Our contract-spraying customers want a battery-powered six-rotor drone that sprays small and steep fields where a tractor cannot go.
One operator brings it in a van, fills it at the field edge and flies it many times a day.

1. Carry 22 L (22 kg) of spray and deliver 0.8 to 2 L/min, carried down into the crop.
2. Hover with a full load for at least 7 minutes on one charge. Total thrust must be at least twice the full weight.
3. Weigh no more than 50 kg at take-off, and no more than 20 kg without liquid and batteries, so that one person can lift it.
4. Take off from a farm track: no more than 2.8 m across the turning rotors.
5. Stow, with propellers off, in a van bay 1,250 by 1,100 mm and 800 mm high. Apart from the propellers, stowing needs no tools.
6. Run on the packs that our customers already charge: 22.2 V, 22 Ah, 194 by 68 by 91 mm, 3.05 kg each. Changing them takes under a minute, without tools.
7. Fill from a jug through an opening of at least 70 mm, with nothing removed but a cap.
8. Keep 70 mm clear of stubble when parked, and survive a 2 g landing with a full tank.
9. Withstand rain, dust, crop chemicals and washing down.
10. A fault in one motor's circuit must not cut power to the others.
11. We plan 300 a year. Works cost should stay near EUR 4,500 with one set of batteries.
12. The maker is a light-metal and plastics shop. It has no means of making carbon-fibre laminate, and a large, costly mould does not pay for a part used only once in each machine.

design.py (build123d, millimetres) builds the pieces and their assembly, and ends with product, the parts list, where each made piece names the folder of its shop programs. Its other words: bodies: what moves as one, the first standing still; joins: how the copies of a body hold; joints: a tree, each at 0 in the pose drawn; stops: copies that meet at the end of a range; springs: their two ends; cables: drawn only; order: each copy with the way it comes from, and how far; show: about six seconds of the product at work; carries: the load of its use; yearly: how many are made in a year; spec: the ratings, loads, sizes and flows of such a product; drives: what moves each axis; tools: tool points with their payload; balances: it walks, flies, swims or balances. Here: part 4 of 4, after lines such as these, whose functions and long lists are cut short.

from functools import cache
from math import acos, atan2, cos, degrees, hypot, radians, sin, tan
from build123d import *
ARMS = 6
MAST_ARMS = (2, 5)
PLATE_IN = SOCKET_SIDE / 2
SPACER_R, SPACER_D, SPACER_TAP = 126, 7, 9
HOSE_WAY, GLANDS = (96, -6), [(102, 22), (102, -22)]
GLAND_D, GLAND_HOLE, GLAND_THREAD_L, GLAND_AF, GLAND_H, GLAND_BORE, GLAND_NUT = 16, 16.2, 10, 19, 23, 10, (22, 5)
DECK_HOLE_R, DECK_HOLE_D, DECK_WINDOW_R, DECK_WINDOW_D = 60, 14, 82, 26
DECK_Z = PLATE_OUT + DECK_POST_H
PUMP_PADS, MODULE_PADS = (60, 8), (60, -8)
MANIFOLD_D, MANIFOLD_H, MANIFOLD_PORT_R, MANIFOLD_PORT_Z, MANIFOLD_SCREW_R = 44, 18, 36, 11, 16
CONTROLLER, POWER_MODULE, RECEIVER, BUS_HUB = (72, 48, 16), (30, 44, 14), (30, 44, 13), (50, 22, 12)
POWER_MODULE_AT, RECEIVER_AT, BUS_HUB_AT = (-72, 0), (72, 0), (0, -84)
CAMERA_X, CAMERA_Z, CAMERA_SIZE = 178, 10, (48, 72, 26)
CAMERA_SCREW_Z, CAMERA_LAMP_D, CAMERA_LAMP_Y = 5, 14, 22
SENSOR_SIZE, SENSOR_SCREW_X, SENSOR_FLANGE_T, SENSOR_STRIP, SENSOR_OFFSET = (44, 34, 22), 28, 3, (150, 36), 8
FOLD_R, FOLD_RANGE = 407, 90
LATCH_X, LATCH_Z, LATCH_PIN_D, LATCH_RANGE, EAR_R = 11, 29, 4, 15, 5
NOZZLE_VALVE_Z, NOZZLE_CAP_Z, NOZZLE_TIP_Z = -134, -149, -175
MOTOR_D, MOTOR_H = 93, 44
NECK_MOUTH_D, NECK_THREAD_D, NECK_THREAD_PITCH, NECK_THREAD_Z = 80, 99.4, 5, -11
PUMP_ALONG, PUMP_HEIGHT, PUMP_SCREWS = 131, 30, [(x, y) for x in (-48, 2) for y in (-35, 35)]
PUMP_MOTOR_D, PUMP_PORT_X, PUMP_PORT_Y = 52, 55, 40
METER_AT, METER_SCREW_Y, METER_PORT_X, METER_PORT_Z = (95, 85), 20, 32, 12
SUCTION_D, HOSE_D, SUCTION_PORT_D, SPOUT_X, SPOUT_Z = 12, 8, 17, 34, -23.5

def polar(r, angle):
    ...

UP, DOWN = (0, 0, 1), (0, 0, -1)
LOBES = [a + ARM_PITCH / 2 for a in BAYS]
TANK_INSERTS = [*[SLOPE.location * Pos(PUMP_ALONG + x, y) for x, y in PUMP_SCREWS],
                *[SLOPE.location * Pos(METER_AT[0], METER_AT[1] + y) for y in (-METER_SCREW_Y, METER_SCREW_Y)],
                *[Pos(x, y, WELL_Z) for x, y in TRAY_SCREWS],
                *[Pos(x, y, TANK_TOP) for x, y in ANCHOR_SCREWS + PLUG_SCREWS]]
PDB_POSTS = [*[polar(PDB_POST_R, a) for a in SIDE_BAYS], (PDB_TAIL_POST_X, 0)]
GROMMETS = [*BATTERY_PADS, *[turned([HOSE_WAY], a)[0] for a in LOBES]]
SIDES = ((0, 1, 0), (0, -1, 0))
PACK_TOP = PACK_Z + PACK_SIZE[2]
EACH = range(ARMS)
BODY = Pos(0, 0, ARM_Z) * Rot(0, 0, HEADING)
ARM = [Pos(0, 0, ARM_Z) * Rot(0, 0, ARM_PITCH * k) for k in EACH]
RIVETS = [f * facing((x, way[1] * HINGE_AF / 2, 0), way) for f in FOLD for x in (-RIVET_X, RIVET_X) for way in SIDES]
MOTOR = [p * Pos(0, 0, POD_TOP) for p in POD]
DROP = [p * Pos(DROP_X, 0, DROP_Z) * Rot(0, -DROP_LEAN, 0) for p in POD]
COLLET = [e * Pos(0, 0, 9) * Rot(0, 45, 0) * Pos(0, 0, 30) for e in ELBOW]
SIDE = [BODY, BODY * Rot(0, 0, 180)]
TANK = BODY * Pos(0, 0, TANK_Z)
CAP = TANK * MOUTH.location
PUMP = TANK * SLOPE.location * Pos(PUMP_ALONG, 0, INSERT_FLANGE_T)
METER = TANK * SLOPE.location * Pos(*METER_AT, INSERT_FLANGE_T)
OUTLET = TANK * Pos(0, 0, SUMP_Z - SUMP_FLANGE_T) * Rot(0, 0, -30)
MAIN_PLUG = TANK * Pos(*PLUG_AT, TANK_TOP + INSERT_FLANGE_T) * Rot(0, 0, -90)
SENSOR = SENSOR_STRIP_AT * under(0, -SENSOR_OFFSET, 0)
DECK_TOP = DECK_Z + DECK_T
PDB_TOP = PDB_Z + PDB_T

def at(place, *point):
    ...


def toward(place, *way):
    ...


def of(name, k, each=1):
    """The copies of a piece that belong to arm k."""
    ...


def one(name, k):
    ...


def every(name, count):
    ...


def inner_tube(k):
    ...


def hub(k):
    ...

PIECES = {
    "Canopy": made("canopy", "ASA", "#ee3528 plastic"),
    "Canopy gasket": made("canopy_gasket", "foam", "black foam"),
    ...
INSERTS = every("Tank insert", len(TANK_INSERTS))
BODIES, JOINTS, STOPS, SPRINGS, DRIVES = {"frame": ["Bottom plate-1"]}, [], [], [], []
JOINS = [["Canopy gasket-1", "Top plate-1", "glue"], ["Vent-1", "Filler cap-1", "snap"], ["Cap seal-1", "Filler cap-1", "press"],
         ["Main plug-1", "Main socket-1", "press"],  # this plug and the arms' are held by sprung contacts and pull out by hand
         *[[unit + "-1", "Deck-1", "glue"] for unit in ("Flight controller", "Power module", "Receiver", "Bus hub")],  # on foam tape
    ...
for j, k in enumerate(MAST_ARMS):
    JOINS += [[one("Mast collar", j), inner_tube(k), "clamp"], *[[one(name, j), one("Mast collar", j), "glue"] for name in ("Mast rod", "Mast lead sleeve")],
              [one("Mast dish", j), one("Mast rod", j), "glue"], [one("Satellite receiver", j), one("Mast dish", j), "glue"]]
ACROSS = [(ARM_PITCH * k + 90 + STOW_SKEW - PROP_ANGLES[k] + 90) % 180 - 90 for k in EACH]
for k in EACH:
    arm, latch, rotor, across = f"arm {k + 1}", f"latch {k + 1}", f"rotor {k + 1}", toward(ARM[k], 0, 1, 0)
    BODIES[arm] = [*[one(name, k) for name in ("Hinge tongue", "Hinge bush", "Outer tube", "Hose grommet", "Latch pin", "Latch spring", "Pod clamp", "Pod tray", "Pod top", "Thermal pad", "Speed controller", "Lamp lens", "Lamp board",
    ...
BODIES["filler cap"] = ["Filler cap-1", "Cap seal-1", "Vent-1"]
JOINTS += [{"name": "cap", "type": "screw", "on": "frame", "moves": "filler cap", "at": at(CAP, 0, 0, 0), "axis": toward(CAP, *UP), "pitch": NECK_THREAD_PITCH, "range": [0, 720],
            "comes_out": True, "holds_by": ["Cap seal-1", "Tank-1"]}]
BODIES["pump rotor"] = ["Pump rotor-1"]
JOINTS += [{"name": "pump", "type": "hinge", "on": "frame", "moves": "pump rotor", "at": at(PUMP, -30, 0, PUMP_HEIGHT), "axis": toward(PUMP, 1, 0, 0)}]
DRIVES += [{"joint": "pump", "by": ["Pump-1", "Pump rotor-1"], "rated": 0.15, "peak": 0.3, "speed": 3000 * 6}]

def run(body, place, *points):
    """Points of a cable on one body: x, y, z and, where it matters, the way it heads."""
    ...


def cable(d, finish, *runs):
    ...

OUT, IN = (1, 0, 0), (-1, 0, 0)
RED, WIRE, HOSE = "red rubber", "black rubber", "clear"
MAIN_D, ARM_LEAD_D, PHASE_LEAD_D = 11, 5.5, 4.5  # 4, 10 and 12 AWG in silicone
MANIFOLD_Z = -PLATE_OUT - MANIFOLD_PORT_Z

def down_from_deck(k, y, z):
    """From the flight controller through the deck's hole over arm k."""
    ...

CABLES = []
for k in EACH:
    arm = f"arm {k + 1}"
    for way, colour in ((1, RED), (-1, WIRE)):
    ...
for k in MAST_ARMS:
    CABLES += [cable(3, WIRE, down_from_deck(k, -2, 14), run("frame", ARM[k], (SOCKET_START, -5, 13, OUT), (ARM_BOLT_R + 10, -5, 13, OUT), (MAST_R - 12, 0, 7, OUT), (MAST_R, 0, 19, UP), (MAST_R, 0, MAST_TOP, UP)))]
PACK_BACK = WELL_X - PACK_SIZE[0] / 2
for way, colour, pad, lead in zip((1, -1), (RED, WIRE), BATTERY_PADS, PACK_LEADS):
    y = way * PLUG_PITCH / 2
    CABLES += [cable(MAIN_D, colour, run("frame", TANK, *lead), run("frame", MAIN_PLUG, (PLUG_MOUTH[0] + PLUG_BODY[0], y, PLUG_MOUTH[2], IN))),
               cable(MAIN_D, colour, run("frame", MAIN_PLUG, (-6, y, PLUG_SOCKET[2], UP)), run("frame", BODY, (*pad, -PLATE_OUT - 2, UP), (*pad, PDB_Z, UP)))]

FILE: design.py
CABLES += [
    cable(MAIN_D, RED, run("frame", TANK, (PACK_BACK, -42, PACK_TOP - 12, IN), (PACK_BACK - 42, 0, PACK_TOP - 12, (0, 1, 0)), (PACK_BACK, 42, PACK_TOP - 12, OUT))),  # series link
    cable(3, WIRE, run("frame", BODY, (POWER_MODULE_AT[0], -POWER_MODULE[1] / 2, DECK_TOP + 7, SIDES[1]), (-58, -64, DECK_TOP + 7), (-BUS_HUB[0] / 2, BUS_HUB_AT[1], DECK_TOP + 6, OUT))),
    cable(3, WIRE, run("frame", BODY, (POWER_MODULE_AT[0], POWER_MODULE[1] / 2, DECK_TOP + 7, SIDES[0]), (0, 80, DECK_TOP + 4, OUT), (RECEIVER_AT[0], RECEIVER[1] / 2, DECK_TOP + 7, SIDES[1]))),
    cable(4, WIRE, run("frame", BODY, (*MODULE_PADS, PDB_TOP, UP), (MODULE_PADS[0] - 14, MODULE_PADS[1], 20, IN), (-30, -24, 16, IN), (*polar(DECK_HOLE_R + 3, 210), DECK_Z - 2, UP), (*polar(DECK_HOLE_R + 3, 210), DECK_TOP + 4, UP), (-66, -16, DECK_TOP + 24, (-1, 1, 0)), (-76, -4, DECK_TOP + POWER_MODULE[2], DOWN))),
    cable(4, WIRE, run("frame", BODY, (POWER_MODULE_AT[0] + POWER_MODULE[0] / 2, 0, DECK_TOP + 7, OUT), (-CONTROLLER[0] / 2, 0, DECK_TOP + 7, OUT))),
    cable(4, WIRE, run("frame", BODY, (CONTROLLER[0] / 2, 0, DECK_TOP + 7, OUT), (RECEIVER_AT[0] - RECEIVER[0] / 2, 0, DECK_TOP + 7, OUT))),
    cable(4, WIRE, run("frame", BODY, (18, -CONTROLLER[1] / 2, DECK_TOP + 6, (0, -1, 0)), (18, BUS_HUB_AT[1] + BUS_HUB[1] / 2, DECK_TOP + 6, (0, -1, 0)))),
    cable(2, "white rubber", down_from_deck(4, -3, 14)[:3], run("frame", BODY, (PUMP_PADS[0] - 6, PUMP_PADS[1], PDB_TOP, DOWN))),  # flow demand
    cable(3, WIRE, run("frame", BODY, (CAMERA_X, 0, CAMERA_SCREW_Z, IN), (CAMERA_X - 15, 0, CAMERA_SCREW_Z, IN), (SPACER_R, 9, 8, IN), (85, 6, 18, IN), (62, 24, 24, (-1, 1, 0.4)), (55, 33, DECK_Z - 2, UP), (55, 33, DECK_TOP + 6, UP), (66, 20, DECK_TOP + 23, (1, -1, 0)), (76, 10, DECK_TOP + RECEIVER[2], DOWN))),
    cable(5, WIRE, run("frame", BODY, (*PUMP_PADS, PDB_TOP, (0.2, 0, 1)), (80, 15, 19, (1, 0.4, 0)), (*GLANDS[0], GLAND_H - PLATE_IN, DOWN), (*GLANDS[0], -33, DOWN), (119, 44, -52, (1, 1.4, -1)), (150, 100, -120), (176, 120, -175), (188, 104, -250), (184, 82, -325)),
          run("frame", PUMP, (-60, -50, PUMP_HEIGHT + 4, (-0.2, 1, 0)), (-62, -PUMP_MOTOR_D / 2, PUMP_HEIGHT, (0, 1, 0)))),
    cable(SUCTION_D, HOSE, run("frame", OUTLET, (SPOUT_X, 0, SPOUT_Z, OUT)), run("frame", METER, (-50, 0, 14, OUT), (-METER_PORT_X, 0, METER_PORT_Z, OUT))),
    cable(SUCTION_D, HOSE, run("frame", METER, (METER_PORT_X, 0, METER_PORT_Z, OUT), (52, 0, 15, (1, 0, 0.2))), run("frame", PUMP, (PUMP_PORT_X, PUMP_PORT_Y + 7, PUMP_HEIGHT, (0, -1, 0)))),
    cable(HOSE_D, HOSE, run("frame", PUMP, (PUMP_PORT_X, -PUMP_PORT_Y - 7, PUMP_HEIGHT, (0, -1, 0))),
          run("frame", BODY, (214, 76, -286, UP), (208, 64, -200), (200, 56, -120, (-0.2, -0.1, 1)), (165, 30, -74, (-1, -0.8, 0.4)), (124, 4, -56, (-1, -0.3, 0.8)), (85, 0, MANIFOLD_Z - 3, IN),
              (MANIFOLD_PORT_R, 0, MANIFOLD_Z, IN))),  # it keeps ahead of the packs and above their way out
]
for y, start, end in ((-2.4, run("frame", METER, (0, 0, 22, UP)) + run("frame", TANK, (196, -104, -50), (192, -100, 70), (160, -76, 160)),
                       run("frame", ARM[3], (DECK_HOLE_R + 24, 8, 15, IN), (DECK_HOLE_R, -3, DECK_Z - 3, UP), (DECK_HOLE_R - 11, -3, DECK_TOP + 10, IN), (CONTROLLER[0] / 2 / cos(radians(LOBES[0])) + 1.8, -3, DECK_TOP + 10, IN))),
                      (2.4, run("frame", SENSOR, (SENSOR_SIZE[0] / 2, 0, 14, OUT)) + run("frame", TANK, (110, -204, -24), (140, -204, 40), (136, -140, 160)),
                       run("frame", BODY, (80, -20, 18, (-1, -0.5, 0)), (20, -DECK_HOLE_R, 19, IN), (3, -DECK_HOLE_R - 3, DECK_Z - 1, UP), (3, -DECK_HOLE_R - 3, DECK_TOP + 10, UP),
                           (3, -DECK_HOLE_R - 14, DECK_TOP + 22, (0, -1, 0)), (3, BUS_HUB_AT[1] - 1, DECK_TOP + BUS_HUB[2], DOWN)))):
    x, side = GLANDS[1]
    CABLES += [cable(3, WIRE, start, run("frame", BODY, (x + 18, side + y - 18, -52, (-1, 1, 1)), (x, side + y, -33, UP), (x, side + y, GLAND_H - PLATE_IN, UP)), end)]


def put(names, place=None, way=UP, travel=60, **more):
    return {"put": [names] if isinstance(names, str) else names, **({"from": toward(place, *way), "travel": travel} if place else {}), **more}


def group(name, *steps):
    return {"group": name, "steps": list(steps)}


def rivet_steps(k, first):
    return [put(one("Rivet", 4 * k + first + j), ARM[k], way, 20) for j, way in enumerate(SIDES)]

def inner_arm_steps(k):
    a, mast = ARM[k], [MAST_ARMS.index(k)] if k in MAST_ARMS else []
    return [group(f"inner arm {k + 1}", put(one("Arm socket", k)), put(inner_tube(k), a, OUT, 120),
                  *[step for j in mast for step in (put(one("Mast collar", j), a, OUT, 180), put(one("Collar screw", j), a, SIDES[0], 30))],
                  put(one("Hinge fork", k), a, OUT), *rivet_steps(k, 0)),
            put(f"@inner arm {k + 1}", BODY), put(of("Socket screw", k, 4), BODY, DOWN, 20)]


def outer_arm_steps(k):
    a, n = ARM[k], k + 1
    lower, upper = zip(of("Bearing outer ring", k, 2), of("Bearing inner ring", k, 2))
    return [group(f"bell {n}", put(one("Motor bell", k)), put(one("Motor shaft", k), a, UP, 80), put(one("Magnet ring", k), a, DOWN), put(one("Bell shim", k), a, DOWN)),
            group(f"motor {n}", put(one("Motor base", k)), put(list(upper), a, UP, 20), put(one("Bearing sleeve", k), a, DOWN, 40), put(list(lower), a, DOWN, 20),
                  put(one("Phase lead sleeve", k), a, DOWN, 20), put(one("Stator", k), a, UP, 40),
                  put(f"@bell {n}", a), put(one("Shaft washer", k), a, DOWN, 20), put(one("Shaft screw", k), a, DOWN, 20)),
            group(f"pod {n}", put(one("Pod top", k)), put(f"@motor {n}", a), put(of("Motor screw", k, 4), a, DOWN, 40), put(one("Thermal pad", k), a, DOWN, 30), put(one("Speed controller", k), a, DOWN, 30), put(of("Controller screw", k, 2), a, DOWN, 30)),
            group(f"lamp {n}", put(one("Lamp lens", k)), put(one("Lamp board", k), a, IN, 20)),
            group(f"drop tube {n}", put(one("Drop tube", k)), put([one("Hose elbow", k), one("Elbow collet", k)], DROP[k], IN, 20), put(one("Nozzle seal", k), DROP[k], DOWN, 20),
                  put([one(name, k) for name in ("Nozzle body", "Nozzle cap", "Nozzle tip")], DROP[k], DOWN, 30)),
            group(f"outer arm {n}", put(one("Outer tube", k)), put(one("Hose grommet", k), a, DOWN, 20), put(one("Hinge tongue", k), a, IN), *rivet_steps(k, 2), put(one("Hinge bush", k), a, SIDES[0], 20),
                  put(one("Pod clamp", k), a, DOWN), put(one("Rivet", len(RIVETS) + k), a, DOWN, 20), put(one("Pod tray", k), a), put(of("Clamp screw", k, 4), a, DOWN, 50), put(f"@pod {n}", a), put(of("Pod screw", k, 4), a, DOWN, 70),
                  put(f"@lamp {n}", a, OUT, 50), put(f"@drop tube {n}", DROP[k], DOWN, 30), put(one("Clevis bolt", k), a, SIDES[0], 50), put(one("Clevis nut", k), a, SIDES[1], 40)),
            put(f"@outer arm {n}", a, OUT, 40), put(one("Hinge bolt", k), a, SIDES[0], 50), put(one("Hinge washer", k), a, SIDES[1], 20), put(one("Hinge nut", k), a, SIDES[1], 30),
            put(one("Latch spring", k), a, UP, 20), put(one("Latch", k), a, UP, 30), put(one("Latch pin", k), a, SIDES[0], 30)]


def side_frame_steps(j):
    clamps = of("Leg clamp", j, 4)
    return [group(f"side frame {j + 1}", put(one("Leg hoop", j)), {"put": [one("Brace", j)], "path": [[0, 0, -60], [v * 200 for v in toward(SIDE[j], *SIDES[1])]]}, put(clamps[:2], SIDE[j], SIDES[1], 100), put(clamps[2:], SIDE[j], SIDES[1], 40), put(of("Skid shoe", j, 2), BODY, DOWN, 30)),
            put(f"@side frame {j + 1}", BODY, DOWN)]


ORDER = [
    put("Bottom plate-1"), put(every("Grommet", len(GROMMETS)) + every("Cable gland", 2), BODY, UP, 20), put("Manifold-1", BODY, DOWN, 30), put(every("Manifold screw", 2), BODY, UP, 20),
    put(every("Spacer", 6) + every("Board post", len(PDB_POSTS)), BODY), put(every("Spacer screw", 6) + every("Board screw", len(PDB_POSTS)) + every("Gland nut", 2), BODY, DOWN, 20),
    group("power board", put("Distribution board-1"), put(every("Arm power socket", ARMS), BODY, UP, 20)), put("@power board", BODY), put(of("Board screw", 1, len(PDB_POSTS)), BODY),
    *[step for k in EACH for step in inner_arm_steps(k)],
    *[step for k in EACH for step in outer_arm_steps(k)], *[put(one("Arm power plug", k), ARM[k], OUT, 15) for k in EACH],  # leads and hoses go in while the body is open
    *side_frame_steps(0), *side_frame_steps(1), put(every("Leg bolt", 4), BODY, DOWN, 50), put(every("Leg nut", 4), BODY),
    group("camera", put("Camera bracket-1"), put(["Camera-1", *every("Camera lamp", 2)], BODY, OUT, 20), put(every("Camera screw", 2), BODY, IN, 20)),
    group("top", put("Top plate-1"), put(every("Deck post", 4), BODY, UP, 20), put(every("Deck post screw", 4), BODY, DOWN, 20), put("@camera", BODY, DOWN, 40), put(every("Bracket screw", 2), BODY, UP, 20), put(every("Bracket nut", 2), BODY, DOWN, 40)),
    put("@top", BODY), put(of("Socket screw", 1, 4 * ARMS), BODY, UP, 20), put(every("Canopy post", 6), BODY, UP, 20),
    put(every("Arm bolt", 2) + every("Arm and leg bolt", 4), BODY, DOWN, 100), put(every("Arm nut", ARMS), BODY, UP, 20),
    put("Deck-1", BODY), put(every("Deck screw", 4), BODY, UP, 20), put(["Flight controller-1", "Power module-1", "Receiver-1", "Bus hub-1"], BODY, UP, 30),
    put(every("Mast lead sleeve", 2), BODY, UP, 30), put(every("Mast rod", 2), BODY, UP, 30), put(every("Mast dish", 2), BODY, UP, 30), put(every("Satellite receiver", 2), BODY, UP, 20),
    group("tank", put("Tank-1"), put("Sump boss-1", BODY, DOWN, 20), *[put(copy, TANK * place, UP, 15) for copy, place in zip(INSERTS, TANK_INSERTS)], put("Outlet-1", BODY, DOWN, 40),
          put(["Pump-1", "Pump rotor-1", "Pump inlet collet-1", "Pump outlet collet-1"], PUMP), put("Flow meter-1", PUMP), put(every("Pump screw", 4) + every("Meter screw", 2), PUMP, UP, 70),
          put("Battery tray-1", BODY), put(every("Tray screw", 4), BODY), put(every("Battery pad", 2), BODY), put("Main socket-1", BODY), put(every("Main socket screw", 2), BODY, UP, 40)),
    {"put": ["@tank"], "path": [[0, 0, 0.5], [v * 600 for v in toward(BODY, *OUT)]]},
    put(every("Tank washer", 4), BODY, UP, 30), put(every("Tank bolt", 4), BODY, UP, 70),
    group("height sensor", put("Sensor bracket-1"), put("Height sensor-1", BODY, DOWN, 30), put(every("Sensor screw", 2), BODY, DOWN, 30), put(every("Sensor nut", 2), BODY, UP, 20)),
    put("@height sensor", BODY, DOWN, 30), put(of("Tank washer", 2, 2), BODY, DOWN, 30), put(every("Tank nut", 4), BODY, DOWN, 30),
    put("Canopy gasket-1", BODY), put("Canopy-1", BODY, UP, 140), put(every("Canopy washer", 6), BODY, UP, 30), put(every("Canopy screw", 6), BODY, UP, 30),
    group("batteries", put(["Battery-1", "Battery end panel-1"]), put(["Battery-2", "Battery end panel-2"], BODY, SIDES[1], 20), put("Pack band-1", in_place="wound")),
    {"put": ["@batteries"], "path": [[0, 0, 50], [v * 400 for v in toward(BODY, *SIDES[1])]]},
    put(every("Strap plate", 2), BODY, UP, 20), put("Battery strap-1", in_place="threaded"), put(every("Strap screw", 4), BODY, UP, 20), put("Main plug-1", MAIN_PLUG, OUT, 25),
    group("cap", put("Filler cap-1"), put("Cap seal-1", CAP, DOWN, 30), put("Vent-1", CAP, UP, 20)), put("@cap", CAP, UP, 30, lead=NECK_THREAD_PITCH, at=at(CAP, 0, 0, 0)),
    *[put(hub(k)[j], BODY, UP, 40) for j in range(2) for k in EACH], put(every("Hub limiter", 4 * ARMS), BODY, UP, 20), *[put(hub(k)[2], BODY, UP, 40) for k in EACH], put(every("Propeller screw", 4 * ARMS), BODY, UP, 50),
]


def spin(turns):
    return {f"rotor {k + 1}": ACROSS[k] + (360 if k % 2 else -360) * turns for k in EACH}


def all_of(joint, value):
    return {f"{joint} {k + 1}": value for k in EACH}


TANK_BAR = 0.05  # the tank is vented and bears only the head of its liquid
SPRAY_BAR = 5
product = {
    "name": "Six-rotor crop sprayer, 22 L",
    "yearly": 300,
    "balances": True,
    "pieces": PIECES,
    "bodies": BODIES,
    "joins": JOINS,
    "joints": JOINTS,
    "stops": STOPS,
    "springs": SPRINGS,
    "drives": DRIVES,
    "tools": [{"on": "Tank-1", "at": at(TANK, 0, 0, 0), "payload_kg": 22}],
    "cables": CABLES,
    "order": ORDER,
    "show": [{"light": True, "seconds": 0.3},
             {"move": spin(1), "seconds": 1},
             {"move": {**spin(6), "pump": 1800}, "seconds": 2.4, "steady": True},
             {"move": all_of("latch", LATCH_RANGE), "seconds": 0.3},
             {"move": all_of("fold", FOLD_RANGE), "seconds": 1.1},
             {"move": all_of("fold", 0), "seconds": 1.1},
             {"move": all_of("latch", 0), "seconds": 0.3}],
    "carries": [{"on": ["Tank-1"], "newtons": 216}],  # 22 L of spray
    "spec": {"grams": 14600 + 6100, "volts": 44.4,
             "loads": [{"in": "Tank-1", "bar": TANK_BAR}, {"on": "Motor bell-1", "newtons": 177, "way": list(UP), "at": at(MOTOR[0], 0, 0, MOTOR_H)}],  # a rotor's rated peak thrust
             "flows": [{"of": "water", "bar": TANK_BAR, "in": at(CAP, 0, 0, -10), "out": at(OUTLET, SPOUT_X - 2, 0, SPOUT_Z), "bore": 8},
                       {"of": "water", "bar": SPRAY_BAR, "in": at(COLLET[0], 0, 0, -2), "out": at(DROP[0], 0, 0, NOZZLE_TIP_Z + 2.5), "bore": 1}]},
}
